We need a one-axis piezo nanopositioning stage for the optics and microscopy labs our dealers look after. They want to shift a sample or a fibre mount by tiny steps and come back to the same spot. Travel is 240 µm, at up to 50 mm/s with a light sample. It should push and pull 100 N, take 100 N sideways at the top face when bolted down, and carry 10 kg standing still. First resonance above 600 Hz bare and 200 Hz with 300 g on top. Tilt under 10 µrad over the stroke, 5 nm resolution, 20 nm repeatability. It lives in a dry lab, and nothing may keep warming the sample.

It has to drop into existing setups: at most 60 × 80 mm and 25 mm high, and 350 g for everything we ship except the long cables. Cables leave on one side, with a spare exit, because dealers ask for versions with an extra sensor lead. Top and bottom carry our 3 × 3 grid at 16 mm pitch: a clear 3 mm hole in the middle, 3 mm pin holes at the middles of the sides, free for 5 mm, M3 threads 5 mm deep at front left and rear right, and M3 mounting screws dropped in from above at the other two corners. Our amplifier stands 2 m away and gives two outputs of −20 to +130 V, 0.1 A each, plus 15 V at 100 mA. Dealers won't adjust anything and customers lean on things, so it must arrive calibrated and survive a shove to the end of its travel.

We'll build about 100 a year, and parts and assembly should stay under €1,500. We're a small precision machine shop with an assembly bench. We have no wire eroder and no money for moulds or dies.

## Design

Steps of 5 nm rule out anything that rubs. Crossed rollers would carry the load easily, but they stick and slip, so the table has to hang on solid hinges. The load cases are 100 N along the travel, 100 N across it, 100 N of weight, and a shove that takes the table past its stroke.

**240 µm from a ceramic that grows 33**

A multilayer stack 22 mm long grows about 33 µm between −20 and +130 V. Driving the table directly would take 22 × 240 / 33 = 160 mm of ceramic, twice the length I am allowed. So the stroke needs levers.

One stack group working against a return spring is the simplest drive. It pulls only as hard as the spring, and it turns warmth into motion: a mismatch of 10 ppm/K over 22 mm, enlarged seven times, is about 1.6 µm/K. I use two mirrored halves instead, one growing while the other shrinks. Equal growth then cancels, and push and pull are alike. The amplifier's two outputs suit this.

The frame is one piece, 52 mm square and 14.8 mm high. The right wall is the fixed bar and the left wall the moving bar. The front and rear walls are the arms of a parallelogram, with 0.4 mm webs 28.6 mm apart. Each lever is hinged to both bars, 35.7 mm apart, and its stacks push 4 to 4.25 mm inside those hinges. That is a geometric ratio of 35.7 / 4.125 = 8.7. I expect hinge and frame stretch to leave 7.3, so 33 µm gives 241 µm. The slightly shorter arm at the moving end is there to cancel yaw.

Each half holds two stacks of 5 × 5.5 mm, one above the other. Ceramic must never see tension. 100 N at the table is at most 100 × 8.7 = 870 N on a stack line, even if one half took it all. I preload each half to 1400 N, which is 1400 / 55 mm² = 25 MPa. The stroke unloads each half in turn as well, and with the table forced onto its far stop I expect only about 4 MPa to remain, still to be tested. Two opposed wedges of 1 in 14 do this in place of a screw, which would need room beyond the seat. The frame itself is the spring. Hinges at both seats keep bending off the ceramic.

The web behind each seat on the moving bar, 0.5 mm thick, carries that preload as 1400 / (0.5 × 14.8) = 190 MPa before it bends at all. I estimate 450 MPa over the stroke, which is too much for annealed stainless. Hardening a finished flexure would move its hinges. So the body is 420 mould plate, bought at 40 HRC with a yield of 1000 MPa and never heated again.

Wire eroding is the obvious way to cut it, but buying that in for every body works against the cost. I shape the lever and seat hinges as webs between reamed holes, mostly 2.2 mm across, and make the slots as wide as a cutter. The price is that the guide notches are 1.6 mm wide and leave only about 0.5 mm of steel beside four plate threads, whose hold is still to be tested. Slots are milled halfway from each face, so every guide web must be inspected for a step at mid height.

**Keeping the table light, and stopping it**

The top plate counts fully against resonance. In steel it would weigh about 75 g before pocketing, more than all that I expect to move. It is 6061 aluminium, 3.2 mm at the rim, pocketed to a 0.9 mm skin with 1.4 mm ribs along the hole grid. The moving bar's ends are cut back to a 4.5 mm shelf and a 1 mm skirt. I put the effective moving mass at 62 g and the stiffness at 1.13 N/µm on two bolts, which gives √(1.13×10⁶ / 0.062) / 2π ≈ 680 Hz.

The plates touch the body only on raised lands, which leave a 0.4 mm gap elsewhere. Four M3 screws and two 2 mm dowels hold each plate to its bar. For the shove, two 3 mm pins in the fixed bar stand in 3.4 mm holes of the top plate and stop it at ±0.2 mm. The working stroke is ±0.12 mm, so 0.08 mm is left for hole positions and dowel play.

**Reading the table**

A strain gauge on a stack is cheap, but it misses whatever the hinges do afterwards. A capacitive probe reads the table itself. An aluminium target hangs under the table's rear overhang and faces a 5 mm electrode across 0.4 mm, so 0.2 mm remains with the table on its stop. The capacitance is 8.85 pF/m × 19.6 mm² / 0.4 mm = 0.43 pF. A metre or two of plain cable would swamp that. I put a driven guard round the electrode, carry it on in a triaxial cable, and place the preamplifier 0.6 m along the run. This also keeps its heat, about a quarter of a watt, away from the sample.

The probe is turned: a stainless shell, brass guard and electrode, and phenolic sleeves between. A slit 7075 holder, dowelled to the bottom plate, clamps it once the gap is set. A milled housing covers it. The preamplifier slides into a 100 mm box. A profile with its own board grooves and screw channels would need an extrusion die, so I saw the box from stock rectangular tube, 30 × 20 × 2 mm. Milled end plates hold the board in slots, with two screws each, and three holes in the box reach the trimmers for linearity, span and zero.

**Wiring at 130 V**

A blind bay in the fixed bar, 5.5 mm deep, holds a small terminal board. Its copper is on the front only, with 0.8 mm of laminate behind it and at least 1.5 mm to bare steel all round. Eight stack leads reach it through a nylon sleeve. The drive cable's screen goes to an earth lug, and its aramid cord takes the pull at a second screw. There is no room for plugs, so the leads are soldered, and a bent stainless panel is bonded over the bay. The panel has the spare exit, closed by a cap. The sensor cable leaves on the same side.

**Building it**

At 100 a year the pieces I make are milled, turned, laser-cut or sawn, apart from the two circuit boards. All 14 countersunk screws in the stage are the same M3 × 8. The table's dowels and the stop pins go into the body first. Both stack packs drop onto ledges, and their outer wedges are pressed in together, about 0.6 mm past first touch. Pressing one a little further centres the moving bar before the glue sets. Wiring and panel follow, then the bottom plate, the table with its target, the holder, the probe and the housing. Calibration comes last. The housing slides off along its cable for service. The stacks are bonded in, so a dead stack means a new body.

**Against the brief**

- Travel 240 µm: 241 µm by estimate, to be tested. That spares 1 µm, less than stacks differ by, so they must be measured before bonding, and the ratio raised if they fall short.
- Speed 50 mm/s: likely missed on long moves, still to be tested. 0.1 A into 3 µF is 33 V/ms, and at 1.6 µm/V that is 53 mm/s, but a stack's capacitance rises with a large swing, usually by far more than the 6% to spare. Will the buyer take a lower speed there, or provide more current?
- Push and pull 100 N: missed over the full stroke. The table stalls at about 1.13 × 120 = 135 N in mid travel, and 100 N is left only to about 30 µm past the middle. At the end of the stroke, 100 N pushing outward brings the table onto its stop. Full force out there would take larger stacks in a new frame, and more current: does the buyer need it?
- Sideways 100 N: to be tested, and only with both mounting screws in.
- 10 kg standing still: to be tested. The plate is held along one side, and I expect its free edge to sink 0.18 mm of the 0.4 mm gap.
- Resonance: about 680 Hz bare and, as a 300 g block also rocks the plate, 240 Hz with it by estimate, to be tested.
- Tilt: about 4 µrad by estimate, to be tested.
- Resolution and repeatability: both likely missed, still to be tested. Up to 10 nm of carrier ripple may remain, so 5 nm is the one I worry about. I also expect the preamplifier to drift by about 20 nm/K, which uses up the repeatability in one kelvin. The preamplifier needs a stronger output filter, worked out to bring the ripple well under 5 nm at some cost in response, since the drive amplifier's noise comes on top, and low-drift measuring parts. That still leaves the probe's mounting, where 3.8 mm of aluminium outgrows 3.4 mm of stainless shell by about 3.8 × 23 − 3.4 × 17 = 30 nm/K. So the 20 nm can only be tested at a steady temperature: does the buyer need it over the lab's swing as well?
- Steady heat: met for the electronics, which sit off the stage. The stacks give off almost nothing at rest, but long scanning warms them, and how far must be worked out.
- Size: met for the stage, 52 × 70.2 × 22 mm with the type plate, against 60 × 80 × 25 mm. The preamplifier box is longer and needs its own place beside the setup: does the buyer have one?
- Mass: not yet shown. The model comes to about 330 g of the 350 g. That leaves 20 g for solder, glue, the leads, the 0.6 m sensor cable and the parts on the preamplifier board, all to be weighed before release.
- Hole grid, cable side, spare exit, 2 m cables and amplifier: met. At 16 mm pitch, pins have at least 5.2 mm, threads 5 mm and mounting screws a 6 mm passage. Cables and the 3 mm spare exit are on the right. The stacks take −20 to +130 V, and the preamplifier about 17 of the 100 mA.
- Shove to the stop: to be tested. Forced onto the stop against full drive, the hinges see about 900 MPa of the 1000 MPa yield, a thin margin. Web tolerances and fatigue still have to be worked into it.
- Dry lab: met for corrosion, as the outside is stainless steel and aluminium, but the gaps are open, and grit in them would jam the table. The model has no dust strip: does the buyer need one?
- Arrives calibrated: to be met by calibrating each stage after assembly.
- Cost: not costed. Parts and hours must be added up against the €1,500. Ready-hardened plate, reamed hinges, one common screw and a box of stock tube serve it.

The model below has no such filter, low-drift parts or larger stacks. Its release waits for the preamplifier's filter and drift, the open sums, tests and weighing above, and the buyer's answers on force, speed, temperature, dust and the box's place.

design.py (build123d, millimetres) builds the pieces and their assembly, and ends with product, the parts list, where each made piece names the folder of its shop programs. Its other words: bodies: what moves as one, the first standing still; joins: how the copies of a body hold; joints: a tree, each at 0 in the pose drawn; stops: copies that meet at the end of a range; cables: drawn only; order: each copy with the way it comes from, and how far; show: about six seconds of the product at work; flexes: a piece that bends as the hinge; carries: the load of its use; yearly: how many are made in a year; spec: the ratings, loads, sizes and flows of such a product; drives: what moves each axis; tools: tool points with their payload; tolerances: datums, sizes and fits that matter, by piece. Part 1 of 2:

FILE: design.py
"""Single-axis piezo flexure stage, 240 um, with capacitive sensor and inline preamplifier."""

import math

from build123d import *


# Envelope
WIDTH, LENGTH, HEIGHT, CORNER = 52, 70, 22, 5
PLATE, GAP = 3.2, 0.4
HALF = WIDTH / 2
REAR = LENGTH - HALF
TABLE_REAR = 31
BODY_Z = PLATE + GAP
BODY_H = HEIGHT - 2 * BODY_Z
MID_Z = HEIGHT / 2
TRAVEL = 0.24
BOND = 0.04  # play of a bonded or keyed seat
PILOT_PLAY = 0.15  # a side, where countersunk screws do the last centring
LEAD_IN, SLEEVE_BEVEL, BUSH_BEVEL = 0.3, 0.25, 0.15
EDGE_DISTANCE = 1.5  # diameters, from a plate's dowel to its bar's sides and from a table screw to a pocket

# Mounting grid of both plates: 3 G7 pin holes, M3-6H threads, M3 fixing holes and the aperture
PITCH = 16
APERTURE_D, PIN_D, FIXING_D, PASSAGE_D = 3, 3, 3.2, 6
PIN_HOLES = [(PITCH, 0), (0, PITCH), (-PITCH, 0), (0, -PITCH)]
LOAD_THREADS = [(-PITCH, -PITCH), (PITCH, PITCH)]
FIXING_HOLES = [(PITCH, -PITCH), (-PITCH, PITCH)]
LOAD_THREAD_L, BOSS_D = 5, 5.5  # inner bosses give the threads their length
M3, M2, M1_6 = 3, 2, 1.6
TAP_DRILL = {M3: 2.5, M2: 1.6, M1_6: 1.25}
CAP_HEAD_D = {M2: 3.8, M1_6: 3}

# Plate screws, DIN 7991 M3, and the lands that they clamp
BASE_SCREWS = [(21, -21), (14, -22), (14, 22), (21, 21)]
TABLE_SCREWS = [(-x, y) for x, y in BASE_SCREWS]
SCREW_L, HEAD_D, HEAD_H, SCREW_SUNK, RECESS_D = 8, 5.7, 1.7, 0.7, 6
RECESS_DEPTH = SCREW_SUNK + HEAD_H - (RECESS_D - M3) / 2
M3_TAPPED, M3_DRILLED = 6.5, 8
LAND_INSET, LAND_X, LAND_Y = 1, (12, 22), (12.6, 24.3)

# Dowels, ISO 2338, locate both plates on the body and the probe holder on the bottom plate
DOWEL_D, DOWEL_L, DOWEL_OUT, DOWEL_PLAY = 2, 6, 1.8, 0.02
SOCKET_DEPTH, REAM_STOCK, REAM_RUNOUT, MOUTH = 2, 0.2, 0.5, 0.2  # their blind, reamed holes
BASE_DOWELS = [(HALF - EDGE_DISTANCE * DOWEL_D, side * PITCH) for side in (-1, 1)]
TABLE_DOWELS = [(-x, y) for x, y in BASE_DOWELS]

# Overload stops: two pins of the fixed bar stand in wider holes of the top plate
STOP_D, STOP_L, STOP_OUT, STOP_TRAVEL = 3, 8, 2.2, 0.2
STOP_PRESS = 0.01  # the seats of these m6 pins are reamed under size, so that they hold with the stage any way up
STOP_PINS = [(22.3, side * PITCH) for side in (-1, 1)]
DOWEL_POSITION, STOP_POSITION = 0.02, 0.04  # tolerance zones that keep the stops outside the working travel

# Pockets under the top plate leave a skin, a rim and ribs along the hole grid
SKIN, RIM, GRID_RIB, POCKET_R, NODE_R, PASSAGE_NODE_R = 0.9, 1.4, 1.4, 2.2, 4.5, 7

# Guide: the front and rear walls are the arms of a parallelogram, with flat notch hinges
NOTCH_X, NOTCH_L = 14.3, 3
GUIDE_WEB, ARM = 0.4, 1.3
NOTCH_W, NECK_L, NECK_ANGLE = 1.6, 3.5, 20
NOTCH_Y = HALF - GUIDE_WEB - NOTCH_W / 2
BLOCK_X, PASSAGE_R = 11.5, 3.3  # corner blocks
SHELF_H, SHELF_Y = 4.5, 15  # the moving bar's ends are only a shelf for the table's screws and dowels, full width from this y
SKIRT, SKIRT_Y, SKIRT_R = 1, (11, 24.4), 1.7  # and the outer wall below it

# Drive: two stacks a half, between hinged seats
STACK_W, STACK_H, STACK_L, STACK_CAP, STACK_Y, STACK_DZ = 5, 5.5, 22, 0.5, 4.3, 3.2
LUG_X, LUG_L, LUG_OUT, LEAD_PITCH = 8.7, 1.2, 0.9, 2.3
PACK_H = STACK_H + 2 * STACK_DZ
LEDGE_H, LEDGE_Y, HEEL_LEDGE, KNEE_LEDGE = 0.6, 5.4, 0.5, 1.4  # each pack stands on a ledge of both its seats
SHIM, FOIL, SHIM_H = 0.5, 0.1, BODY_H - 2 * LEDGE_H  # the shim is ground to suit a matched pair of stacks
WEDGE_L, WEDGE_TIP, WEDGE_TAPER = 13, 0.4, 1 / 14  # one wedge is part of the pack, and the other is pressed in behind it
WEDGE_DROP = (SHIM_H - WEDGE_L) / 2
WEDGE_PAIR = 2 * WEDGE_TIP + WEDGE_TAPER * (WEDGE_L - 2 * WEDGE_DROP)
PRELOAD = 0.045  # the wedges spread the seats by this much: 1400 N, 25 MPa
SLOT, PIVOT_WEB, KNEE_WEB, HEEL_WEB, TIP_WEB = 2.2, 0.4, 0.8, 0.5, 0.5  # each hinge is the web between two reamed holes
SLOT_R = SLOT / 2
SHORT_ARM, TIP_ARM, LONG_ARM = 4.25, 4, 35.7  # net ratio 7.3; the shorter arm at the tip cancels the table's yaw
PIVOT_Y, TIP_Y = STACK_Y + SHORT_ARM, STACK_Y + TIP_ARM
HEEL_SEAT, KNEE_SEAT, SEAT_EDGE, SEAT_RELIEF = 2.2, 1.5, 6, 1.4
HEEL_BEND = (1.3, 5.8)  # where the slot past the heel's seat turns outward: from the hinge, from the middle
LEVER_BELLY, LEVER_ENDS = 7.2, (11, 12)
LEVER_BACK = [(-14, 12.4), (-2, 19.2), (8.5, 19.2)]
LEVER_WINDOW, WINDOW_R = [(-10.5, 11.2), (-1, 10.8), (0, PITCH)], 1.8  # corner centres; it lightens the lever and clears the pin hole
TIP_X = -21  # lever to moving bar, and beside it the heel: seat to moving bar
PIVOT_X = TIP_X + LONG_ARM  # lever to fixed bar
SEAT_SPAN = SHIM + STACK_L + 2 * FOIL + WEDGE_PAIR - PRELOAD
HEEL_FACE = TIP_X + SLOT_R + HEEL_SEAT
KNEE_FACE = HEEL_FACE + SEAT_SPAN
KNEE_X = KNEE_FACE + KNEE_SEAT + SLOT_R  # seat to lever
STACK_X = HEEL_FACE - PRELOAD / 2 + SHIM + FOIL + STACK_L / 2
EYE_D = TIP_ARM - (HEEL_WEB + TIP_WEB) / 2  # one hole forms a side of both heel and tip
EYE_Y = STACK_Y + (HEEL_WEB + EYE_D) / 2
INNER_HOLES = [(x, y - (web + SLOT) / 2) for x, y, web in ((PIVOT_X, PIVOT_Y, PIVOT_WEB), (KNEE_X, STACK_Y, KNEE_WEB), (TIP_X, STACK_Y, HEEL_WEB))]
OUTER_HOLES = [(x, y + (web + SLOT) / 2) for x, y, web in ((PIVOT_X, PIVOT_Y, PIVOT_WEB), (KNEE_X, STACK_Y, KNEE_WEB), (TIP_X, TIP_Y, TIP_WEB))]
PIN_RELIEF_D, PIN_RELIEF = 3.6, 1.6  # a pin in the right-hand hole of either plate ends on the fixed bar, 5.2 deep and clear of the leads

# Cable panel and terminal board
PANEL_W, PANEL_T, PANEL_DEPTH, PANEL_R = 22, 0.4, 2.1, 1.2
PANEL_X = HALF - PANEL_DEPTH
CABLE_D, CABLE_Y, CABLE_Z, BUSH_D, BUSH_BORE, BUSH_L = 2.8, -3, 10, 4, 3, 1.2
SPARE_D, SPARE_Y, SPARE_Z = 3, 2, 12
BAY_W, BAY_H, BAY_R, BAY_DEPTH, PANEL_PLAY = 16.6, 11.2, 1.7, 5.5, 0.4  # the wiring bay is a blind pocket, and the panel lies on its rim
FLANGE, FLANGE_T = 0.5, 0.5  # behind the wall, on bushes and plug
BAY_X = PANEL_X - BAY_DEPTH
WIRE_HOLE_D, WIRE_BORE, STACK_LEAD_D, BUNDLE_R = 3, 2, 0.4, 0.65  # the stack leads pass the fixed bar and the board in a sleeve
TERMINAL_EDGE, TERMINAL_T, TERMINAL_PLAY, PAD_D = -4.5, 0.8, 0.1, 1.1  # three walls of the bay locate the board
# Solder pads, y and z from the sleeve's axis: the drive core first, then the stack leads. Each lies 1.5 or more from all steel
PADS = {"HALF_A": [(-2.4, 3.4), (0.8, 3.4), (-0.8, 3.4)], "HALF_B": [(-2.4, -3.4), (0.8, -3.4), (-0.8, -3.4)],
        "GND": [(5.6, 0), (3.6, -0.8), (3.6, 0.8), (3, -2.4), (3, 2.4)]}
TERMINAL_X = BAY_X + TERMINAL_T
STUD_Y, EARTH_Z, ANCHOR_Z, STUD_L = -6.3, 14.6, 7.4, 3  # screws for the drive cable's screen and for its strain cord
WASHER_D, WASHER_BORE, WASHER_T, TAG_T, TAG_L = 3.2, 1.7, 0.4, 0.5, 4.5

# Type plate
LABEL_W, LABEL_H, LABEL_T, LABEL_X, LABEL_Z = 20, 4, 0.2, 6.4, 6.3

# Sensor target, keyed under the table's overhang
TARGET_Y, TARGET_T, TARGET_W, TARGET_FLANGE, TONGUE_W, TARGET_H = 28.6, 4, 18, 2.5, 8, 11
RIB_H, KEY_W, KEY_H, KEYWAY, TARGET_SCREW_X, M2_CLEAR = 3, 5, 0.8, 2, 7, 2.2
M2_TAPPED, M2_DRILLED = 4.2, 4.9
RIB_Z = HEIGHT - PLATE - RIB_H

# Guarded probe and its slit holder
SENSOR_GAP = 0.4  # 0.2 is left with the table on its stops
PROBE_Y = TARGET_Y + TARGET_T / 2 + SENSOR_GAP
PROBE_D, PROBE_BORE, PROBE_L, PROBE_FACE, INSULATOR_END = 10, 8.4, 10, 1, 6.5
GUARD_FACE_D, GUARD_D, GUARD_BORE, CAP_SPIGOT = 8, 6.8, 5.2, 0.6
ELECTRODE_D, STEM_D, ELECTRODE_L = 5, 1.6, 8.5
ENTRY, SHELL_ENTRY_D, GUARD_ENTRY_D = 8, 2.1, 1.4  # the cable enters from the side, so that the guard is shut round the electrode's joint
HOLDER_Y, HOLDER_T, HOLDER_W, HOLDER_H, FOOT_W, FOOT_H = 34.4, 6, 14, 15.5, 35, 5.6
HOLDER_SCREWS = [(side * 10.5, HOLDER_Y) for side in (-1, 1)]
HOLDER_DOWELS = [(side * 15.3, HOLDER_Y) for side in (-1, 1)]
PROBE_Z, CLAMP_H, SLIT = 10, 13.6, 1.6
PROBE_H = PROBE_Z - PLATE
PROBE_CLEAR = 0.5  # over the bottom plate's pad, which the probe passes on its way into the holder
PAD_Z = PROBE_Z - PROBE_D / 2 - PROBE_CLEAR

# Sensor housing
HOUSING_TOP, SENSOR_CABLE_Y, SENSOR_CABLE_Z = 20.6, 35, 10.5
HOUSING_Y = HALF + GAP
HOUSING_L, HOUSING_H = REAR - HOUSING_Y, HOUSING_TOP - PLATE
HOUSING_WALL, ROOM_W, ROOM_R = 1.5, 38, 3.5
HOUSING_SCREW_X, GRIP_L = 22, 5
HOUSING_SCREWS = [(side * HOUSING_SCREW_X, y) for side in (-1, 1) for y in (30, 40)]
GRIP_SCREW = (HOUSING_SCREW_X, SENSOR_CABLE_Y)  # squeezes the bush onto the cable; slackened, it lets the housing slide off along it

BOX_AT, BOX_TURN = (37.5, 160.3, 0), -2.5
BOX_W, BOX_H, BOX_WALL, BOX_R, END_T = 30, 20, 2, 0.5, 1.2  # the shell is a length of stock rectangular tube
BOX_L, BOX_PLAY, SPIGOT_L, SPIGOT_R = 100, 0.4, 5, 1  # the spigots pilot the end plates in the tube and take their screws
PORT_INSET, PORT_Y = 3, 11  # from the tube's end and its middle, clear of socket and gland
BOX_SCREWS = [(x, side * PORT_Y) for x in (PORT_INSET, BOX_L - PORT_INSET) for side in (-1, 1)]
BOX_SCREW_L, BOX_HEAD_D, BOX_SINK_D, BOX_CLEAR, PORT_TAPPED, PORT_DRILLED = 5, 3, 3.5, 1.8, 3.7, 4.8
BOARD_W, BOARD_T, BOARD_GROOVE, GROOVE_DEPTH = BOX_W - 2 * BOX_WALL - BOX_PLAY, 1, 1.3, 1.5  # a slot in each spigot holds an end of the board
BOARD_L, BOARD_X, BOARD_Z = BOX_L - 2 * (SPIGOT_L - GROOVE_DEPTH) - BOX_PLAY, BOX_L / 2, BOX_WALL + 2 - BOX_H / 2
COAX_JACK, SCREEN_PAD, OUTPUT_JACK = (24, 3), (19.5, 7.2), (20, -4.2)  # on the board, from the shell's end and its middle
CAN_X, CAN_L, CAN_W, CAN_H, CAN_WALL, CAN_GAP = COAX_JACK[0] + 9.3, 12.7, 13.7, 2.5, 0.2, 2.2  # a stock shield can guards the input amplifier
COAX_JACK_H, OUTPUT_JACK_H, OUTPUT_JACK_L, OUTPUT_PITCH = 1.9, 1.5, 5, 1  # U.FL and JST SH
TRIMMER_X, TRIMMER_Y, TRIMMER_HOLE = (50, 58, 66), -5, 3.5  # linearity, span and zero are set with the box shut
FITTING_Y, FITTING_Z = 5.3, 0
SOCKET_THREAD, SOCKET_PITCH, SOCKET_THREAD_L, SOCKET_L, SOCKET_FLANGE_D, SOCKET_OUT = 7, 0.5, 8, 12, 8, 1.2
SENSOR_PLUG_D, SENSOR_PLUG_L, NOSE_D, NOSE_L = 6.4, 18, 5, 8
GLAND_THREAD, GLAND_PITCH, GLAND_THREAD_L, GLAND_AF, GLAND_OUT = 6, 1, 5, 8, 9
THIN_CABLE_D, COAX_D, LEAD_D = 2, 1.3, 0.5
PLUG_D, PLUG_L = 9.4, 37  # push-pull plugs, size 0

ON = (Align.CENTER, Align.CENTER, Align.MIN)
UNDER = (Align.CENTER, Align.CENTER, Align.MAX)


def outline(*corners):
    """A polygon of corners (x, y) or (x, y, radius), counter-clockwise."""
    with BuildSketch(mode=Mode.PRIVATE) as sketch:
        Polygon(*[c[:2] for c in corners], align=None)
        for x, y, radius in (c for c in corners if len(c) == 3):
            fillet(sketch.vertices().sort_by_distance((x, y, 0))[0], radius)
    return sketch.sketch


def plate_outline(rear):
    return outline((-HALF, rear), (-HALF, CORNER - HALF), (CORNER - HALF, -HALF), (HALF - CORNER, -HALF), (HALF, CORNER - HALF), (HALF, rear))


def land_outline():
    """The raised land that bears on the fixed bar and its corner blocks."""
    edge = HALF - LAND_INSET
    bevel = CORNER - LAND_INSET
    rear = [(edge, LAND_Y[1] - bevel), (edge - bevel, LAND_Y[1]), (LAND_X[0], LAND_Y[1]), (LAND_X[0], LAND_Y[0], 4), (LAND_X[1], LAND_Y[0], 2.5)]
    return outline(*rear, *[(x, -y, *r) for x, y, *r in reversed(rear)])


def tapped_hole(d, tapped, drilled):
    """A blind tapped hole, from z = 0 downward."""
    with BuildPart(mode=Mode.PRIVATE) as hole:
        Cylinder(d / 2, tapped, align=UNDER)
        Cylinder(TAP_DRILL[d] / 2, drilled, align=UNDER)
    return hole.part


def reamed_hole(d, depth):
    """A blind reamed hole with a lead-in, from z = 0 downward."""
    with BuildPart(mode=Mode.PRIVATE) as hole:
        Cone(d / 2, d / 2 + MOUTH, MOUTH, align=UNDER)
        Cylinder(d / 2, depth, align=UNDER)
        Cylinder(round(d - REAM_STOCK, 1) / 2, depth + REAM_RUNOUT, align=UNDER)
    return hole.part


def screw_recess():
    """A sunk 90 degree seat for DIN 7991 M3, from z = 0 downward."""
    with BuildPart(mode=Mode.PRIVATE) as recess:
        Cylinder(RECESS_D / 2, RECESS_DEPTH, align=UNDER)
        with Locations((0, 0, -RECESS_DEPTH)):
            Cone(FIXING_D / 2, RECESS_D / 2, (RECESS_D - FIXING_D) / 2, align=UNDER)
        Cylinder(FIXING_D / 2, BODY_Z, align=UNDER)
    return recess.part


def make_bottom_plate():
    pad_front, pad_rear, pad_half = HOLDER_Y + HOLDER_T / 2 + PILOT_PLAY, REAR - HOUSING_WALL - PILOT_PLAY, ROOM_W / 2 - PILOT_PLAY
    with BuildPart() as plate:
        extrude(plate_outline(REAR), PLATE)
        extrude(land_outline(), BODY_Z)
        # The pad pilots the housing
        extrude(outline((-pad_half, pad_front, 1), (pad_half, pad_front, 1), (pad_half, pad_rear, ROOM_R), (-pad_half, pad_rear, ROOM_R)), PAD_Z)
        with Locations(*LOAD_THREADS):
            Cylinder(BOSS_D / 2, LOAD_THREAD_L, align=ON)
            Hole(M3 / 2)
        with Locations(*PIN_HOLES):
            Hole(PIN_D / 2)
        with Locations(*FIXING_HOLES):
            Hole(FIXING_D / 2)
        with Locations((*FIXING_HOLES[0], PLATE)):  # the mounting screw's seat, through the land
            Cylinder(PASSAGE_D / 2, GAP, align=ON, mode=Mode.SUBTRACT)
        Hole(APERTURE_D / 2)
        with Locations(GRIP_SCREW):
            Hole(M2_CLEAR / 2)
        with Locations(*[(x, y, BODY_Z) for x, y in BASE_DOWELS], *[(x, y, PLATE) for x, y in HOLDER_DOWELS]):
            add(reamed_hole(DOWEL_D + DOWEL_PLAY, SOCKET_DEPTH), mode=Mode.SUBTRACT)
        with Locations(*BASE_SCREWS, *HOLDER_SCREWS, *HOUSING_SCREWS):
            add(screw_recess(), rotation=(180, 0, 0), mode=Mode.SUBTRACT)
    return plate.part


def table_pockets():
    """The cells between the ribs of the top plate; their corners keep clear of the holes, the screw seats, the bosses and the land."""
    near, far, beyond, rim = GRID_RIB / 2, PITCH - GRID_RIB / 2, PITCH + GRID_RIB / 2, HALF - RIM
    left, pad, short = RIM / 2 - LAND_X[1], max(x for x, _ in TABLE_SCREWS) + EDGE_DISTANCE * M3, LAND_Y[0] - RIM / 2

    def cell(x0, x1, y0, y1, *radii):
        return outline(*[(x, y, r) for (x, y), r in zip(((x0, y0), (x1, y0), (x1, y1), (x0, y1)), radii)])

    r, n, p, end = POCKET_R, NODE_R, PASSAGE_NODE_R, TARGET_Y - TARGET_T / 2 - RIM / 2
    return [
        cell(near, far, near, far, n, n, n, n), cell(-far, -near, near, far, n, n, n, p),
        cell(-far, -near, -far, -near, p, n, n, n), cell(near, far, -far, -near, n, p, n, n),
        cell(pad, -near, beyond, end, r, n, r, r), cell(near, far, beyond, end, n, n, r, r),
        cell(pad, -near, -rim, -beyond, r, r, n, r), cell(near, short, -rim, -beyond, r, r, r, n),
        cell(beyond, rim, near, short + 1, n, r, r, r), cell(beyond, rim, -short, -near, r, r, r, n),
        cell(left, -beyond, near + r, short, r, r, r, r), cell(left, -beyond, -short, -near - r, r, r, r, r),
        cell(beyond, rim, PITCH + PASSAGE_R, TABLE_REAR - RIM, r, r, r, r)]


def make_top_plate():
    """The load face is z = 0."""
    with BuildPart() as plate:
        extrude(plate_outline(TABLE_REAR), -PLATE)
        extrude(land_outline().rotate(Axis.Z, 180), -BODY_Z)
        for pocket in table_pockets():
            extrude(Pos(0, 0, -SKIN) * pocket, -BODY_Z, mode=Mode.SUBTRACT)
        with Locations((0, TARGET_Y, -PLATE - RIB_H)):
            Box(TARGET_W, TARGET_T, RIB_H, align=ON)
            Box(KEY_W - BOND, TARGET_T, KEY_H, align=UNDER)
            with GridLocations(2 * TARGET_SCREW_X, 0, 2, 1):
                add(tapped_hole(M2, M2_TAPPED, M2_DRILLED), rotation=(180, 0, 0), mode=Mode.SUBTRACT)
        with Locations(*LOAD_THREADS):
            Cylinder(BOSS_D / 2, LOAD_THREAD_L, align=UNDER)
            Hole(M3 / 2)
        with Locations(*PIN_HOLES):
            Hole(PIN_D / 2)
        with Locations(*FIXING_HOLES):
            Hole(PASSAGE_D / 2)
        Hole(APERTURE_D / 2)
        with Locations(*TABLE_SCREWS):
            add(screw_recess(), mode=Mode.SUBTRACT)
        with Locations(*[(x, y, -BODY_Z) for x, y in TABLE_DOWELS]):
            add(reamed_hole(DOWEL_D + DOWEL_PLAY, SOCKET_DEPTH), rotation=(180, 0, 0), mode=Mode.SUBTRACT)
        with Locations(*[(x, y, -PLATE) for x, y in STOP_PINS]):
            add(reamed_hole(STOP_D + 2 * STOP_TRAVEL, SOCKET_DEPTH), rotation=(180, 0, 0), mode=Mode.SUBTRACT)
    return plate.part


def slot_through(*points):
    """A slot of the hinge holes' width, from point to point."""
    with BuildSketch(mode=Mode.PRIVATE) as slot:
        for (x0, y0), (x1, y1) in zip(points, points[1:]):
            SlotCenterPoint(((x0 + x1) / 2, (y0 + y1) / 2), (x1, y1), SLOT)
    return slot.sketch


def seat_slots():
    """The centre lines of the slots that free the rear seats: at 45 degrees past each seat, then on beside the pack."""
    knee, heel, outer = OUTER_HOLES[1], (TIP_X + HEEL_BEND[0], HEEL_BEND[1]), SEAT_EDGE + SLOT_R
    return [[knee, (knee[0] - (outer - knee[1]), outer), (KNEE_FACE - SEAT_RELIEF, outer)],
            [heel, (heel[0] + (outer - heel[1]), outer), (HEEL_FACE + SEAT_RELIEF, outer)]]


def drive_window():
    """The room for the stacks, with the slots that free their seats and the levers' inner sides."""
    inner = STACK_Y - STACK_W / 2
    with BuildSketch(mode=Mode.PRIVATE) as window:
        with Locations((HEEL_FACE, 0)):
            Rectangle(SEAT_SPAN, 2 * LEVER_BELLY, align=(Align.MIN, Align.CENTER))
        with Locations((TIP_X, 0)):  # the channel clears the aperture and a pin hole, and carries the leads
            Rectangle(LONG_ARM, 2 * inner, align=(Align.MIN, Align.CENTER))
        for x, y in INNER_HOLES:
            with Locations((x, 0)):
                SlotCenterToCenter(2 * y, SLOT, rotation=90)
        with Locations((TIP_X, EYE_Y)):
            Circle(EYE_D / 2)
        for line in seat_slots():
            add(slot_through(*line))
        mirror(about=Plane.XZ)
    return window.sketch


def guide_notches():
    """The two hinges of the rear guide arm, each with the neck that leads to it."""
    with BuildSketch(mode=Mode.PRIVATE) as notches:
        with Locations((NOTCH_X, NOTCH_Y)):
            SlotOverall(NOTCH_L, NOTCH_W)
        with Locations(Pos(NOTCH_X - (NOTCH_L - NOTCH_W) / 2, NOTCH_Y) * Rot(0, 0, NECK_ANGLE) * Pos(-NECK_L / 2, 0)):
            SlotCenterToCenter(NECK_L, NOTCH_W)
        mirror(about=Plane.YZ)
    return notches.sketch


def guide_window():
    """The room between the rear lever and the rear guide arm, and the lever's own window."""
    (_, pivot), _, (_, tip) = OUTER_HOLES
    block, arm = PITCH + PASSAGE_R, HALF - ARM
    with BuildSketch(mode=Mode.PRIVATE) as window:
        add(guide_notches())
        add(outline(
            (PIVOT_X - SLOT_R, pivot), (PIVOT_X + SLOT_R, pivot), (PIVOT_X + SLOT_R, PITCH - PASSAGE_R), (block, PITCH - PASSAGE_R, PASSAGE_R), (block, block, PASSAGE_R),
            (BLOCK_X, block), (BLOCK_X, arm), (-BLOCK_X, arm), (-BLOCK_X, block), (-block, block, PASSAGE_R), (-block, SHELF_Y),
            (TIP_X - SLOT_R, LEVER_ENDS[1], SLOT_R), (TIP_X - SLOT_R, tip), (TIP_X + SLOT_R, tip), (TIP_X + SLOT_R, LEVER_ENDS[0]),
            *LEVER_BACK, (PIVOT_X - SLOT_R, LEVER_ENDS[1])))
        with Locations((PIVOT_X, pivot), (TIP_X, tip)):
            Circle(SLOT_R)
        add(offset(outline(*LEVER_WINDOW), WINDOW_R, mode=Mode.PRIVATE))
    return window.sketch


def skirt_pocket():
    """Under the rear shelf of the moving bar."""
    wall, bevel = SKIRT - HALF, 2 * HALF - CORNER - SKIRT * math.sqrt(2)
    front, rear = SKIRT_Y
    return outline((wall, front, SKIRT_R), (TIP_X, front), (-PITCH, PITCH - 1), (1 - BLOCK_X, PITCH + 1), (1 - BLOCK_X, rear), (rear - bevel, rear, SKIRT_R), (wall, bevel + wall, SKIRT_R))


def make_flexure_body():
    """One piece: fixed bar (+x), moving bar (-x), two guide arms, two levers and four seats.

    Each lever is hinged to both bars. Its stacks push from the moving bar on a line just inside those hinges, and so swing it:
    half A drives the table to the front, half B to the rear.
    33 um of stack gives 241 um. Held by its whole underside the stage has 1.2 N/um and 710 Hz, on its two bolts alone 1.13 N/um and 680 Hz.
    The hinges see 450 MPa over the stroke, and 900 MPa with the table forced onto the opposite stop, where the packs are still pressed.
    """
    with BuildPart() as body:
        with BuildSketch() as plan:
            Rectangle(WIDTH, WIDTH)
            chamfer(plan.vertices(), CORNER)
            with Locations((HALF, 0)):
                RectangleRounded(2 * PANEL_DEPTH, PANEL_W + PANEL_PLAY, PANEL_R + PANEL_T, mode=Mode.SUBTRACT)
        extrude(amount=BODY_H)
        for window in (drive_window(), guide_window(), guide_window().mirror(Plane.XZ)):
            extrude(window, BODY_H, dir=(0, 0, 1), mode=Mode.SUBTRACT)
        for pocket in (skirt_pocket(), skirt_pocket().mirror(Plane.XZ)):
            extrude(pocket, BODY_H - SHELF_H, dir=(0, 0, 1), mode=Mode.SUBTRACT)
        inner = STACK_Y - STACK_W / 2
        for x, ledge in ((HEEL_FACE + HEEL_LEDGE / 2, HEEL_LEDGE), (KNEE_FACE - KNEE_LEDGE / 2, KNEE_LEDGE)):
            with Locations((x, 0)), GridLocations(0, LEDGE_Y + inner, 1, 2):
                Box(ledge, LEDGE_Y - inner, LEDGE_H, align=ON)
        with Locations((PITCH, 0, 0), (PITCH, 0, BODY_H)):
            Cylinder(PIN_RELIEF_D / 2, 2 * PIN_RELIEF, mode=Mode.SUBTRACT)
        with Locations(*TABLE_SCREWS):
            Hole(M3 / 2)
        with Locations(*BASE_SCREWS):
            add(tapped_hole(M3, M3_TAPPED, M3_DRILLED), rotation=(180, 0, 0), mode=Mode.SUBTRACT)
        with Locations(*[(x, y, BODY_H) for x, y in TABLE_DOWELS], *[Pos(x, y) * Rot(180, 0, 0) for x, y in BASE_DOWELS]):
            add(reamed_hole(DOWEL_D, DOWEL_L - DOWEL_OUT), mode=Mode.SUBTRACT)
        with Locations(*[(x, y, BODY_H) for x, y in STOP_PINS]):
            add(reamed_hole(STOP_D - STOP_PRESS, STOP_L - STOP_OUT), mode=Mode.SUBTRACT)
        floor = Plane((BAY_X, 0, BODY_H / 2), (0, 1, 0), (1, 0, 0))
        with BuildSketch(floor):
            RectangleRounded(BAY_W, BAY_H, BAY_R)
        extrude(amount=BAY_DEPTH, mode=Mode.SUBTRACT)
        with BuildSketch(floor):
            Circle(WIRE_HOLE_D / 2)
            with Locations((STUD_Y, EARTH_Z - MID_Z), (STUD_Y, ANCHOR_Z - MID_Z)):
                Circle(M1_6 / 2)
        extrude(amount=PIVOT_X - BAY_X, mode=Mode.SUBTRACT)
    return body.part


def make_piezo_stack():
    """Along x."""
    with BuildPart() as stack:
        with Locations((STACK_CAP / 2, 0)):
            Box(STACK_L - STACK_CAP, STACK_W, STACK_H)
        with Locations(*[(LUG_X, -(STACK_W + LUG_OUT) / 2, way * LEAD_PITCH / 2) for way in (-1, 1)]):
            Box(LUG_L, LUG_OUT, LUG_OUT)
    return stack.part


def make_stack_head():
    """The stack's moving end plate."""
    with BuildPart() as head:
        with Locations(((STACK_CAP - STACK_L) / 2, 0)):
            Box(STACK_CAP, STACK_W, STACK_H)
    return head.part


def make_shim():
    with BuildPart() as shim:
        Box(SHIM_H, STACK_W, SHIM, align=ON)
    return shim.part


def make_foil():
    with BuildPart() as foil:
        Box(PACK_H, STACK_W, FOIL, align=ON)
    return foil.part


def make_wedge():
    """Lies on its square face, with its thin end at -x. The taper locks itself."""
    with BuildPart() as wedge:
        with BuildSketch(Plane.XZ):
            Polygon((-WEDGE_L / 2, 0), (WEDGE_L / 2, 0), (WEDGE_L / 2, WEDGE_TIP + WEDGE_TAPER * WEDGE_L), (-WEDGE_L / 2, WEDGE_TIP), align=None)
        extrude(amount=STACK_W / 2, both=True)
    return wedge.part


def make_terminal_board():
    """Copper on the front only, and no plated hole. The origin is the sleeve's axis."""
    side, top = BAY_W / 2 - TERMINAL_PLAY, BAY_H / 2 - TERMINAL_PLAY
    with BuildPart() as board:
        extrude(outline((TERMINAL_EDGE, -top, 1), (side, -top, BAY_R), (side, top, BAY_R), (TERMINAL_EDGE, top, 1)), TERMINAL_T)
        Hole(WIRE_HOLE_D / 2)
    return board.part


def make_cable_panel():
    """A shallow channel over the terminal board; its back is z = 0, and its lips end flush with the body."""
    with BuildPart() as panel:
        with BuildSketch(Plane.XZ):
            with Locations((0, PANEL_DEPTH)):
                RectangleRounded(PANEL_W, 2 * PANEL_DEPTH, PANEL_R + PANEL_T)
                RectangleRounded(PANEL_W - 2 * PANEL_T, 2 * (PANEL_DEPTH - PANEL_T), PANEL_R, mode=Mode.SUBTRACT)
                Rectangle(PANEL_W, PANEL_DEPTH, align=(Align.CENTER, Align.MIN), mode=Mode.SUBTRACT)
        extrude(amount=BODY_H / 2, both=True)
        with Locations((CABLE_Y, CABLE_Z - MID_Z)):
            Hole(BUSH_D / 2)
        with Locations((SPARE_Y, SPARE_Z - MID_Z)):
            Hole(SPARE_D / 2)
    return panel.part


def flanged(d, length, bore=0):
    """A bush or plug whose outer face is z = 0, with a flange behind the wall."""
    with BuildPart() as bush:
        Cylinder((d - BOND) / 2, length, align=UNDER)
        chamfer(bush.edges().sort_by(Axis.Z)[-1], BUSH_BEVEL)
        with Locations((0, 0, -length)):
            Cylinder(d / 2 + FLANGE, FLANGE_T, align=UNDER)
        if bore:
            Hole(bore / 2)
    return bush.part


def make_drive_bush():
    return flanged(BUSH_D, BUSH_L, BUSH_BORE)


def make_sensor_bush():
    return flanged(BUSH_D, HALF - ROOM_W / 2, BUSH_BORE)


def make_lead_sleeve():
    return flanged(WIRE_HOLE_D, TERMINAL_X - PIVOT_X - SLOT_R, WIRE_BORE)


def make_blanking_cap():
    return flanged(SPARE_D, PANEL_T)


def make_type_plate():
    with BuildPart() as label:
        with BuildSketch():
            RectangleRounded(LABEL_W, LABEL_H, 0.5)
        extrude(amount=LABEL_T)
    return label.part


def make_sensor_target():
    """Lies flat: y = 0 bears on the table's rib, and the sensed face is -z."""
    with BuildPart() as target:
        with BuildSketch() as face:
            Rectangle(TARGET_W, TARGET_FLANGE, align=(Align.CENTER, Align.MAX))
            Rectangle(TONGUE_W, TARGET_H, align=(Align.CENTER, Align.MAX))
            fillet(face.vertices().group_by(Axis.Y)[1].sort_by(Axis.X)[1:3], SLOT_R)
            RectangleRounded(KEY_W, 2 * KEYWAY, SLOT_R, mode=Mode.SUBTRACT)
        extrude(amount=TARGET_T / 2, both=True)
        with Locations(Plane.XZ), GridLocations(2 * TARGET_SCREW_X, 0, 2, 1):
            Hole(M2_CLEAR / 2)
    return target.part


def make_probe_holder():
    """Lies flat: y = 0 stands on the bottom plate. A screw across the slit draws the bore shut."""
    with BuildPart() as holder:
        with BuildSketch():
            add(outline((-FOOT_W / 2, 0), (FOOT_W / 2, 0), (FOOT_W / 2, FOOT_H), (HOLDER_W / 2, FOOT_H, 1.6), (HOLDER_W / 2, HOLDER_H),
                        (-HOLDER_W / 2, HOLDER_H), (-HOLDER_W / 2, FOOT_H, 1.6), (-FOOT_W / 2, FOOT_H)))
        extrude(amount=HOLDER_T / 2, both=True)
        with Locations(Pos(0, PROBE_H, -HOLDER_T / 2) * Rot(180, 0, 0)):
            CounterSinkHole(PROBE_D / 2, PROBE_D / 2 + LEAD_IN, counter_sink_angle=90)
        with Locations((0, HOLDER_H)):
            Box(SLIT, 2 * (HOLDER_H - PROBE_H), HOLDER_T, mode=Mode.SUBTRACT)
        with Locations(Plane.XZ), Locations(*[(x, 0) for x, _ in HOLDER_SCREWS]):
            Hole(M3 / 2)
        with Locations(Plane.XZ), Locations(*[(x, 0) for x, _ in HOLDER_DOWELS]):
            add(reamed_hole(DOWEL_D, DOWEL_L - DOWEL_OUT), mode=Mode.SUBTRACT)  # its shoulder shuts the dowel in
            Hole((DOWEL_D - REAM_STOCK) / 2)
        with Locations(Pos(0, CLAMP_H) * Rot(0, 90, 0)):
            Cylinder(M2_CLEAR / 2, HOLDER_W, align=UNDER, mode=Mode.SUBTRACT)
            Cylinder(M2 / 2, HOLDER_W, align=ON, mode=Mode.SUBTRACT)
    return holder.part


def sleeve(d, bore, start, end):
    """A probe sleeve; the probe's face is z = 0, and both lead-ins look that way."""
    with BuildPart(mode=Mode.PRIVATE) as tube:
        with BuildSketch(Plane.XY.offset(start)):
            Circle(d / 2)
            Circle(bore / 2, mode=Mode.SUBTRACT)
        extrude(amount=end - start)
        chamfer(tube.edges().group_by(Axis.Z)[0], SLEEVE_BEVEL)
    return tube.part


def make_probe_shell():
    with BuildPart() as shell:
        add(sleeve(PROBE_D - BOND / 2, PROBE_BORE, 0, PROBE_L))
        with Locations(Pos(0, 0, ENTRY) * Rot(0, 90, 0)):
            Cylinder(SHELL_ENTRY_D / 2, PROBE_D, align=ON, mode=Mode.SUBTRACT)
    return shell.part


def make_outer_insulator():
    return sleeve(PROBE_BORE - BOND, GUARD_D, PROBE_FACE, INSULATOR_END)


def make_inner_insulator():
    return sleeve(GUARD_BORE - BOND, STEM_D, PROBE_FACE, INSULATOR_END)


def make_guard_ring():
    with BuildPart() as guard:
        Cylinder(GUARD_FACE_D / 2, PROBE_FACE, align=ON)
        Cylinder((GUARD_D - BOND) / 2, PROBE_L, align=ON)
        chamfer(guard.edges().sort_by(Axis.Z)[-1], LEAD_IN)
        Hole(GUARD_BORE / 2)
        with Locations(Pos(0, 0, ENTRY) * Rot(0, 90, 0)):
            Cylinder(GUARD_ENTRY_D / 2, PROBE_D, align=ON, mode=Mode.SUBTRACT)
    return guard.part


def make_guard_cap():
    return flanged(GUARD_BORE, CAP_SPIGOT)


def make_electrode():
    with BuildPart() as electrode:
        Cylinder(ELECTRODE_D / 2, PROBE_FACE, align=ON)
        Cylinder((STEM_D - BOND) / 2, ELECTRODE_L, align=ON)
        chamfer(electrode.edges().sort_by(Axis.Z)[-1], LEAD_IN)
    return electrode.part


def make_sensor_housing():
    """Open below and in front; the origin is the middle of its lower front edge."""
    room = HOUSING_L - HOUSING_WALL
    with BuildPart() as housing:
        Box(WIDTH, HOUSING_L, HOUSING_H, align=(Align.CENTER, Align.MIN, Align.MIN))
        with Locations((0, 0, BODY_Z + BODY_H - PLATE)):  # the table's overhang runs over this step
            Box(WIDTH, 2 * (TABLE_REAR - HALF), HOUSING_H, align=ON, mode=Mode.SUBTRACT)
        with BuildSketch():
            RectangleRounded(ROOM_W, 2 * room, ROOM_R)
        extrude(amount=HOUSING_H - HOUSING_WALL, mode=Mode.SUBTRACT)
        with Locations(*[(x, y - HOUSING_Y) for x, y in HOUSING_SCREWS]):
            add(tapped_hole(M3, M3_TAPPED, M3_DRILLED), rotation=(180, 0, 0), mode=Mode.SUBTRACT)
        with BuildSketch(Plane.YZ):
            with Locations((SENSOR_CABLE_Y - HOUSING_Y, SENSOR_CABLE_Z - PLATE)):
                Circle(BUSH_D / 2)
        extrude(amount=HALF, mode=Mode.SUBTRACT)
        with Locations((GRIP_SCREW[0], GRIP_SCREW[1] - HOUSING_Y)):
            Cylinder(M2 / 2, SENSOR_CABLE_Z - PLATE, align=ON, mode=Mode.SUBTRACT)
    return housing.part


def make_box_shell():
    """Stock tube, drilled from above for the trimmers and for the end plates' screws."""
    with BuildPart() as shell:
        with BuildSketch():
            RectangleRounded(BOX_W, BOX_H, BOX_R)
            RectangleRounded(BOX_W - 2 * BOX_WALL, BOX_H - 2 * BOX_WALL, BOX_R, mode=Mode.SUBTRACT)
        extrude(amount=BOX_L)
        with Locations(*[Pos(TRIMMER_Y, 0, x) * Rot(-90, 0, 0) for x in TRIMMER_X]):
            Cylinder(TRIMMER_HOLE / 2, BOX_H, align=ON, mode=Mode.SUBTRACT)
        with Locations(*[Pos(y, BOX_H / 2, x) * Rot(-90, 0, 0) for x, y in BOX_SCREWS]):
            CounterSinkHole(BOX_CLEAR / 2, BOX_SINK_D / 2, depth=BOX_H / 2, counter_sink_angle=90)
    return shell.part


def end_plate():
    """Its outer face is z = END_T. The screws draw its spigot up against the tube's upper wall."""
    with BuildPart(mode=Mode.PRIVATE) as plate:
        with BuildSketch():
            with Locations((0, BOX_PLAY / 2)):
                RectangleRounded(BOX_W - 2 * BOX_WALL - BOX_PLAY, BOX_H - 2 * BOX_WALL - BOX_PLAY, SPIGOT_R)
        extrude(amount=-SPIGOT_L)
        chamfer(plate.edges().group_by(Axis.Z)[0], LEAD_IN)
        with BuildSketch():
            RectangleRounded(BOX_W, BOX_H, BOX_R)
        extrude(amount=END_T)
        with Locations((0, BOARD_Z + BOARD_GROOVE / 2, -SPIGOT_L)):
            Box(BOX_W, BOARD_GROOVE, 2 * GROOVE_DEPTH, mode=Mode.SUBTRACT)
        with Locations(*[Pos(side * PORT_Y, BOX_H / 2 - BOX_WALL, -PORT_INSET) * Rot(-90, 0, 0) for side in (-1, 1)]):
            add(tapped_hole(M1_6, PORT_TAPPED, PORT_DRILLED), mode=Mode.SUBTRACT)
    return plate.part


def make_connector_plate():
    """Socket and gland screw straight into it, with thread locker and without nuts."""
    with BuildPart() as plate:
        add(end_plate())
        for side, d in ((-1, SOCKET_THREAD), (1, GLAND_THREAD)):
            with Locations((side * FITTING_Y, FITTING_Z)):
                Hole(d / 2)
    return plate.part


def make_blind_plate():
    return end_plate()


def make_preamplifier_board():
    with BuildPart() as board:
        Box(BOARD_L, BOARD_W, BOARD_T, align=ON)
    return board.part


def make_guard_can():
    """Stands on z = 0; the electrode's track passes under one of the gaps in its rim."""
    with BuildPart() as can:
        Box(CAN_L, CAN_W, CAN_H, align=ON)
        Box(CAN_L - 2 * CAN_WALL, CAN_W - 2 * CAN_WALL, CAN_H - CAN_WALL, align=ON, mode=Mode.SUBTRACT)
        with PolarLocations(CAN_L / 2, 4), GridLocations(0, 2 * COAX_JACK[1], 1, 2):
            Box(CAN_GAP, CAN_GAP, 0.5, align=ON, mode=Mode.SUBTRACT)
    return can.part


def countersunk_screw(d, length, head_d, head_h, key):
    with BuildPart() as screw:
        with BuildSketch(Plane.XZ):
            Polygon((0, 0), (0, -length), (0.4 * d, -length), (d / 2, 0.1 * d - length), (d / 2, -head_h),
                    (head_d / 2, (head_d - d) / 2 - head_h), (head_d / 2, 0), align=None)
        revolve(axis=Axis.Z)
        with BuildSketch():
            RegularPolygon(key / 2, 6, major_radius=False)
        extrude(amount=-0.4 * d, mode=Mode.SUBTRACT)
    return screw.part


def make_plate_screw():
    return countersunk_screw(M3, SCREW_L, HEAD_D, HEAD_H, 2)


def make_box_screw():
    return countersunk_screw(M1_6, BOX_SCREW_L, BOX_HEAD_D, 0.95, 0.9)


def cap_screw(d, length):
    """ISO 4762, M1.6 or M2."""
    with BuildPart() as screw:
        Cylinder(CAP_HEAD_D[d] / 2, d, align=ON)
        Cylinder(d / 2, length, align=UNDER)
        with BuildSketch(Plane.XY.offset(d)):
            RegularPolygon(0.75, 6, major_radius=False)
        extrude(amount=-0.55 * d, mode=Mode.SUBTRACT)
    return screw.part


def make_target_screw():
    return cap_screw(M2, 6)


def make_clamp_screw():
    return cap_screw(M2, 12)


def make_bay_screw():
    return cap_screw(M1_6, STUD_L)


def make_grip_screw():
    """ISO 4026 M2; z = 0 is its socket's face."""
    with BuildPart() as screw:
        Cylinder(M2 / 2, GRIP_L, align=UNDER)
        chamfer(screw.edges().sort_by(Axis.Z)[0], 0.25)
        with BuildSketch():
            RegularPolygon(0.45, 6, major_radius=False)
        extrude(amount=-1.5, mode=Mode.SUBTRACT)
    return screw.part


def dowel_pin(d, length):
    """ISO 2338."""
    with BuildPart() as pin:
        Cylinder(d / 2, length, align=ON)
        chamfer(pin.edges().filter_by(GeomType.CIRCLE), d / 10)
    return pin.part


def make_dowel():
    return dowel_pin(DOWEL_D, DOWEL_L)


def make_stop_pin():
    return dowel_pin(STOP_D, STOP_L)


def make_lock_washer():
    with BuildPart() as washer:
        Cylinder(WASHER_D / 2, WASHER_T, align=ON)
        Hole(WASHER_BORE / 2)
    return washer.part


def make_earth_lug():
    """Its tail points to -y."""
    with BuildPart() as lug:
        with BuildSketch():
            Circle(WASHER_D / 2)
            SlotCenterPoint((0, -TAG_L / 2), (0, -TAG_L), WASHER_D / 2)
        extrude(amount=TAG_T)
        Hole(WASHER_BORE / 2)
        with Locations((0, -TAG_L)):
            Hole(0.35)
    return lug.part


def make_sensor_socket():
    """Flange, thread and the tube of its guard contact; the panel's face is z = 0."""
    with BuildPart() as socket:
        Cylinder(SOCKET_FLANGE_D / 2, SOCKET_OUT, align=ON)
        chamfer(socket.edges().sort_by(Axis.Z)[-1], 0.4)
        Cylinder(SOCKET_THREAD / 2, SOCKET_THREAD_L, align=UNDER)
        Cylinder(COAX_D, SOCKET_L, align=UNDER)
        with Locations((0, 0, SOCKET_OUT)):
            Hole(NOSE_D / 2, NOSE_L)
    return socket.part


def make_sensor_plug():
    """Nose, neck, ringed release sleeve and collet nut; z = 0 meets the socket."""
    r = SENSOR_PLUG_D / 2
    with BuildPart() as plug:
        with BuildSketch(Plane.XZ):
            Polygon((0, -NOSE_L), (NOSE_D / 2, -NOSE_L), (NOSE_D / 2, 0), (2.8, 0), (2.8, 1), (r, 1.4), (r, 3.5), (r - 0.2, 3.7),
                    (r - 0.2, 12.9), (2.2, 13.4), (2.2, 16.9), (1.8, SENSOR_PLUG_L), (0, SENSOR_PLUG_L), align=None)
            with Locations((r - 0.2, 10.6)), GridLocations(0, 1, 1, 4):
                Rectangle(0.4, 0.4, mode=Mode.SUBTRACT)
        revolve(axis=Axis.Z)
        with BuildSketch(Plane.XY.offset(14.1)):
            RegularPolygon(2.25, 6, major_radius=False)
        extrude(amount=2.5)
    return plug.part


def make_cable_gland():
    """Hexagon body, neck and cap nut; the panel's face is z = 0."""
    with BuildPart() as gland:
        with BuildSketch():
            RegularPolygon(GLAND_AF / 2, 6, major_radius=False)
        extrude(amount=GLAND_OUT)
        with BuildSketch(Plane.XZ):
            Polygon((0, 0), (4.5, 0), (4.5, 2), (3, 2), (3, 4), (3.9, 4), (4.5, 4.5), (4.5, 7.6), (2.8, GLAND_OUT), (0, GLAND_OUT), align=None)
        revolve(axis=Axis.Z, mode=Mode.INTERSECT)
        Cylinder(GLAND_THREAD / 2, GLAND_THREAD_L, align=UNDER)
        Hole(THIN_CABLE_D / 2)
    return gland.part


def cable_plug(pins):
    """A keyed push-pull plug; the cable enters at z = 0."""
    r = PLUG_D / 2
    with BuildPart() as plug:
        with BuildSketch(Plane.XZ):
            Polygon((0, 0), (2.5, 0), (4, 3), (4, 8), (r, 8.5), (r, 26.5), (3.5, 27), (3.5, PLUG_L), (2.8, PLUG_L), (2.8, 31), (0, 31), align=None)
            with Locations((r, 15)), GridLocations(0, 2, 1, 5):
                Rectangle(0.6, 0.6, mode=Mode.SUBTRACT)
        revolve(axis=Axis.Z)
        with Locations((0, 0, 31)):
            with PolarLocations(1.3, pins):
                Cylinder(0.4, 4, align=ON)
            with Locations((0, 3.5)):
                Box(1, 0.8, 4, align=ON)
    return plug.part


def make_drive_plug():
    return cable_plug(3)


def make_output_plug():
    return cable_plug(4)

# Places
FACING_RIGHT = Plane.YZ.location
FACING_LEFT = Rot(0, 0, 180) * FACING_RIGHT
FACING_FRONT = Rot(90, 0, 0)
STACK_SPOTS = [(side, MID_Z + way * STACK_DZ) for side in (1, -1) for way in (-1, 1)]  # half A behind, half B in front
STACKS = [Pos(STACK_X, side * STACK_Y, z) * Rot(90 - 90 * side, 0, 0) for side, z in STACK_SPOTS]
STACK_ENDS = [Pos(STACK_X + way * STACK_L / 2, side * STACK_Y, MID_Z) * Rot(0, 90 * way, 0) for side in (1, -1) for way in (1, -1)]
WEDGES = [end * Pos(0, 0, FOIL) * place for end in STACK_ENDS[0::2] for place in (Pos(WEDGE_DROP, 0), Pos(-WEDGE_DROP, 0, WEDGE_PAIR) * Rot(0, 180, 0))]
DOWELS = [*[Pos(x, y, BODY_Z + BODY_H + DOWEL_OUT - DOWEL_L) for x, y in TABLE_DOWELS], *[Pos(x, y, BODY_Z - DOWEL_OUT) for x, y in BASE_DOWELS],
          *[Pos(x, y, PLATE - DOWEL_OUT) for x, y in HOLDER_DOWELS]]
EARTH, ANCHOR = (Pos(BAY_X, STUD_Y, z) * FACING_RIGHT for z in (EARTH_Z, ANCHOR_Z))
PROBE = Pos(0, PROBE_Y, PROBE_Z) * Rot(-90, 0, 0)
BOX = Pos(BOX_AT) * Rot(0, 0, BOX_TURN) * Pos(0, 0, BOX_H / 2)
BOX_ENDS = [BOX * FACING_LEFT, BOX * Pos(BOX_L, 0, 0) * FACING_RIGHT]
SOCKET, GLAND = (BOX_ENDS[0] * Pos(side * FITTING_Y, FITTING_Z, END_T) for side in (-1, 1))
DRIVE_PLUG_AT, OUTPUT_PLUG_AT = (72, -30, PLUG_D / 2), (-72, 90, PLUG_D / 2)

if __name__ == "__main__":
    plate_screw, box_screw, target_screw = make_plate_screw(), make_box_screw(), make_target_screw()
    piezo_stack, stack_head, shim, foil, wedge = make_piezo_stack(), make_stack_head(), make_shim(), make_foil(), make_wedge()
    bay_screw, lock_washer, dowel, stop_pin = make_bay_screw(), make_lock_washer(), make_dowel(), make_stop_pin()
    assembly = Compound(children=[
        Pos(0, 0, 0) * make_bottom_plate(),  # Bottom plate-1
        Pos(0, 0, BODY_Z) * make_flexure_body(),  # Flexure body-1
        Pos(0, 0, HEIGHT) * make_top_plate(),  # Top plate-1
        *[Pos(x, y, HEIGHT - SCREW_SUNK) * plate_screw for x, y in TABLE_SCREWS],  # Plate screw
        *[Pos(x, y, SCREW_SUNK) * Rot(180, 0, 0) * plate_screw for x, y in BASE_SCREWS + HOLDER_SCREWS + HOUSING_SCREWS],  # Plate screw
        *[place * piezo_stack for place in STACKS],  # Piezo stack
        *[place * stack_head for place in STACKS],  # Stack head
        *[place * foil for place in STACK_ENDS],  # Foil
        *[place * Pos(0, 0, FOIL) * shim for place in STACK_ENDS[1::2]],  # Shim
        *[place * wedge for place in WEDGES],  # Wedge
        *[place * dowel for place in DOWELS],  # Dowel
        *[Pos(x, y, BODY_Z + BODY_H + STOP_OUT - STOP_L) * stop_pin for x, y in STOP_PINS],  # Stop pin
        Pos(BAY_X, 0, MID_Z) * FACING_RIGHT * make_terminal_board(),  # Terminal board-1
        Pos(PIVOT_X + SLOT_R, 0, MID_Z) * FACING_LEFT * make_lead_sleeve(),  # Lead sleeve-1
        EARTH * make_earth_lug(),  # Earth lug-1
        *[place * lock_washer for place in (EARTH * Pos(0, 0, TAG_T), ANCHOR, ANCHOR * Pos(0, 0, WASHER_T))],  # Lock washer
        *[place * bay_screw for place in (EARTH * Pos(0, 0, TAG_T + WASHER_T), ANCHOR * Pos(0, 0, 2 * WASHER_T))],  # Bay screw
        Pos(PANEL_X, 0, MID_Z) * FACING_RIGHT * make_cable_panel(),  # Cable panel-1
        Pos(PANEL_X + BUSH_L, CABLE_Y, CABLE_Z) * FACING_RIGHT * make_drive_bush(),  # Drive bush-1
        Pos(PANEL_X + PANEL_T, SPARE_Y, SPARE_Z) * FACING_RIGHT * make_blanking_cap(),  # Blanking cap-1
        Pos(LABEL_X, -HALF, LABEL_Z) * FACING_FRONT * make_type_plate(),  # Type plate-1
        Pos(0, TARGET_Y, RIB_Z) * FACING_FRONT * make_sensor_target(),  # Sensor target-1
        *[Pos(side * TARGET_SCREW_X, TARGET_Y, RIB_Z - TARGET_FLANGE) * Rot(180, 0, 0) * target_screw for side in (-1, 1)],  # Target screw
        Pos(0, HOLDER_Y, PLATE) * FACING_FRONT * make_probe_holder(),  # Probe holder-1
        Pos(-HOLDER_W / 2, HOLDER_Y, PLATE + CLAMP_H) * FACING_LEFT * make_clamp_screw(),  # Clamp screw-1
        PROBE * make_probe_shell(),  # Probe shell-1
        PROBE * make_outer_insulator(),  # Outer insulator-1
        PROBE * make_guard_ring(),  # Guard ring-1
        PROBE * make_inner_insulator(),  # Inner insulator-1
        PROBE * make_electrode(),  # Electrode-1
        PROBE * Pos(0, 0, PROBE_L - CAP_SPIGOT) * Rot(180, 0, 0) * make_guard_cap(),  # Guard cap-1
        Pos(0, HOUSING_Y, PLATE) * make_sensor_housing(),  # Sensor housing-1
        Pos(HALF, SENSOR_CABLE_Y, SENSOR_CABLE_Z) * FACING_RIGHT * make_sensor_bush(),  # Sensor bush-1
        Pos(*GRIP_SCREW, SENSOR_CABLE_Z - (BUSH_D - BOND) / 2 - GRIP_L) * Rot(180, 0, 0) * make_grip_screw(),  # Grip screw-1
        BOX * FACING_RIGHT * make_box_shell(),  # Box shell-1
        BOX * Pos(BOARD_X, 0, BOARD_Z) * make_preamplifier_board(),  # Preamplifier board-1
        BOX * Pos(CAN_X, 0, BOARD_Z + BOARD_T) * make_guard_can(),  # Guard can-1
        BOX_ENDS[0] * make_connector_plate(),  # Connector plate-1
        BOX_ENDS[1] * make_blind_plate(),  # Blind plate-1
        *[BOX * Pos(x, y, BOX_H / 2) * box_screw for x, y in BOX_SCREWS],  # Box screw
        SOCKET * make_sensor_socket(),  # Sensor socket-1
        GLAND * make_cable_gland(),  # Cable gland-1
        SOCKET * Pos(0, 0, SOCKET_OUT) * make_sensor_plug(),  # Sensor plug-1
        Pos(DRIVE_PLUG_AT) * FACING_FRONT * make_drive_plug(),  # Drive plug-1
        Pos(OUTPUT_PLUG_AT) * FACING_FRONT * make_output_plug(),  # Output plug-1
    ])


def copies(name, first, last):
    return [f"{name}-{n}" for n in range(first, last + 1)]


def made(name, material, finish):
    return {name: {"folder": name.lower().replace(" ", "_"), "material": material, "finish": finish}}


def thread(male, d, pitch, start, end):
    return [{"male": male, "d": d, "pitch": pitch, "from": [0, 0, start], "to": [0, 0, end]}]


def stop_tolerances(seat_z, hole_z):
    """The table's dowel holes and the stop holes are reamed in one set-up, and measured from the table's seat and those dowel holes."""
    dowels = [[x, y, hole_z] for x, y in TABLE_DOWELS]
    return {"general": "ISO 2768-mK", "datums": [[TABLE_DOWELS[0][0], 0, seat_z], *dowels],
            "features": [*[{"at": at, "size": "H7", "position": DOWEL_POSITION} for at in dowels],
                         *[{"at": [x, y, hole_z], "size": "H7", "position": STOP_POSITION} for x, y in STOP_PINS]]}


def cable(d, finish, *points):
    return {"d": d, "finish": finish, "through": [["base", list(at), list(way)] for at, way in points]}


def in_box(at, way):
    """A cable point given in the box's own frame."""
    return (BOX * Pos(at)).position, Vector(way).rotate(Axis.Z, BOX_TURN)


RIGHT, LEFT, BACK, FRONT, UP, DOWN = (1, 0, 0), (-1, 0, 0), (0, 1, 0), (0, -1, 0), (0, 0, 1), (0, 0, -1)
BOX_RIGHT, BOX_LEFT = in_box((0, 0, 0), RIGHT)[1], in_box((0, 0, 0), LEFT)[1]
JACKET_X, SLEEVE_X, SENSOR_END_X = PANEL_X - FLANGE_T, TERMINAL_X + FLANGE_T, ROOM_W / 2 - FLANGE_T
SLEEVE = [((SENSOR_END_X, SENSOR_CABLE_Y, SENSOR_CABLE_Z), RIGHT), ((HALF + 1, SENSOR_CABLE_Y, SENSOR_CABLE_Z), RIGHT),
          ((52, 33.7, 9.6), (1, -0.12, -0.05)), ((84, 8, 4), (0.3, -1, -0.1))]
ON_FLOOR, BOARD_TOP = THIN_CABLE_D / 2, BOARD_Z + BOARD_T
ANODISED, MATT, SILVER, NICKEL = "#554d45 anodised aluminium", "#9a9182 stainless steel", "aluminium", "chrome"
STACK = "multilayer piezo stack actuator 5 x 5.5 x 22, -20 to 130 V, 33 um, 1.5 uF"


def stack_lead(colour, side, z, pad):
    """From a stack's lug, in an easy curve that takes up the stroke, through the sleeve, and over in an arch onto its pad."""
    out = Vector(0, *pad).normalized()
    bundle, end = Vector(0, 0, MID_Z) + BUNDLE_R * out, Vector(TERMINAL_X, pad[0], MID_Z + pad[1])
    arch = (math.hypot(*pad) - BUNDLE_R) / 2
    return cable(STACK_LEAD_D, f"{colour} plastic", ((STACK_X + LUG_X + LUG_L / 2, side * (STACK_Y - (STACK_W + LUG_OUT) / 2), z), RIGHT),
                 (bundle + (PIVOT_X, 0, 0), RIGHT), (bundle + (SLEEVE_X, 0, 0), RIGHT), (bundle + (SLEEVE_X + arch, 0, 0) + arch * out, out),
                 (end + (FLANGE_T, 0, 0), LEFT), (end, LEFT))


def drive_core(colour, start, pad, way, *between):
    """From its place in the drive cable's jacket to its pad, where it arrives along way."""
    return cable(LEAD_D, f"{colour} plastic", ((JACKET_X, CABLE_Y + start[0], CABLE_Z + start[1]), LEFT), *between, ((TERMINAL_X, pad[0], MID_Z + pad[1]), way))


def in_probe(radius):
    return (radius, PROBE_Y + ENTRY, PROBE_Z), RIGHT


product = {
    "name": "Piezo nanopositioning linear stage, 240 um, with capacitive sensor",
    "yearly": 100,
    "pieces": {
        **made("Bottom plate", "aluminium 6061-T6", ANODISED),
        **made("Top plate", "aluminium 6061-T6", ANODISED),
        **made("Flexure body", "stainless steel 420", MATT),  # the mould-plate grade, sold hardened and tempered to 40 HRC: 1000 MPa yield
        **made("Shim", "stainless spring steel 301", "stainless steel"),
        **made("Wedge", "stainless spring steel 301", "stainless steel"),
        **made("Foil", "aluminium 1050-H14", "aluminium"),
        **made("Terminal board", "FR4", "green plastic"),
        **made("Lead sleeve", "PA6", "white plastic"),
        **made("Cable panel", "stainless steel 304", MATT),
        **made("Drive bush", "PA6", "white plastic"),
        **made("Sensor bush", "PA6", "black plastic"),
        **made("Blanking cap", "PA6", "grey plastic"),
        **made("Type plate", "PET", "black plastic"),
        **made("Sensor target", "aluminium 6061-T6", SILVER),
        **made("Probe holder", "aluminium 7075-T6", SILVER),
        **made("Probe shell", "stainless steel 303", "stainless steel"),
        **made("Outer insulator", "phenolic laminate", "brown plastic"),
        **made("Inner insulator", "phenolic laminate", "brown plastic"),
        **made("Guard ring", "brass C360", "brass"),
        **made("Guard cap", "brass C360", "brass"),
        **made("Electrode", "brass C360", "brass"),
        **made("Sensor housing", "aluminium 6061-T6", ANODISED),
        **made("Box shell", "aluminium 6063-T6", SILVER),
        **made("Connector plate", "aluminium 6061-T6", SILVER),
        **made("Blind plate", "aluminium 6061-T6", SILVER),
        **made("Preamplifier board", "FR4", "green plastic"),
        "Piezo stack": {"bought": STACK, "finish": "#2f7d4f plastic", "material": "ceramic", "grams": 4.5},
        "Stack head": {"bought": STACK, "finish": "white plastic", "material": "ceramic", "grams": 0.1},
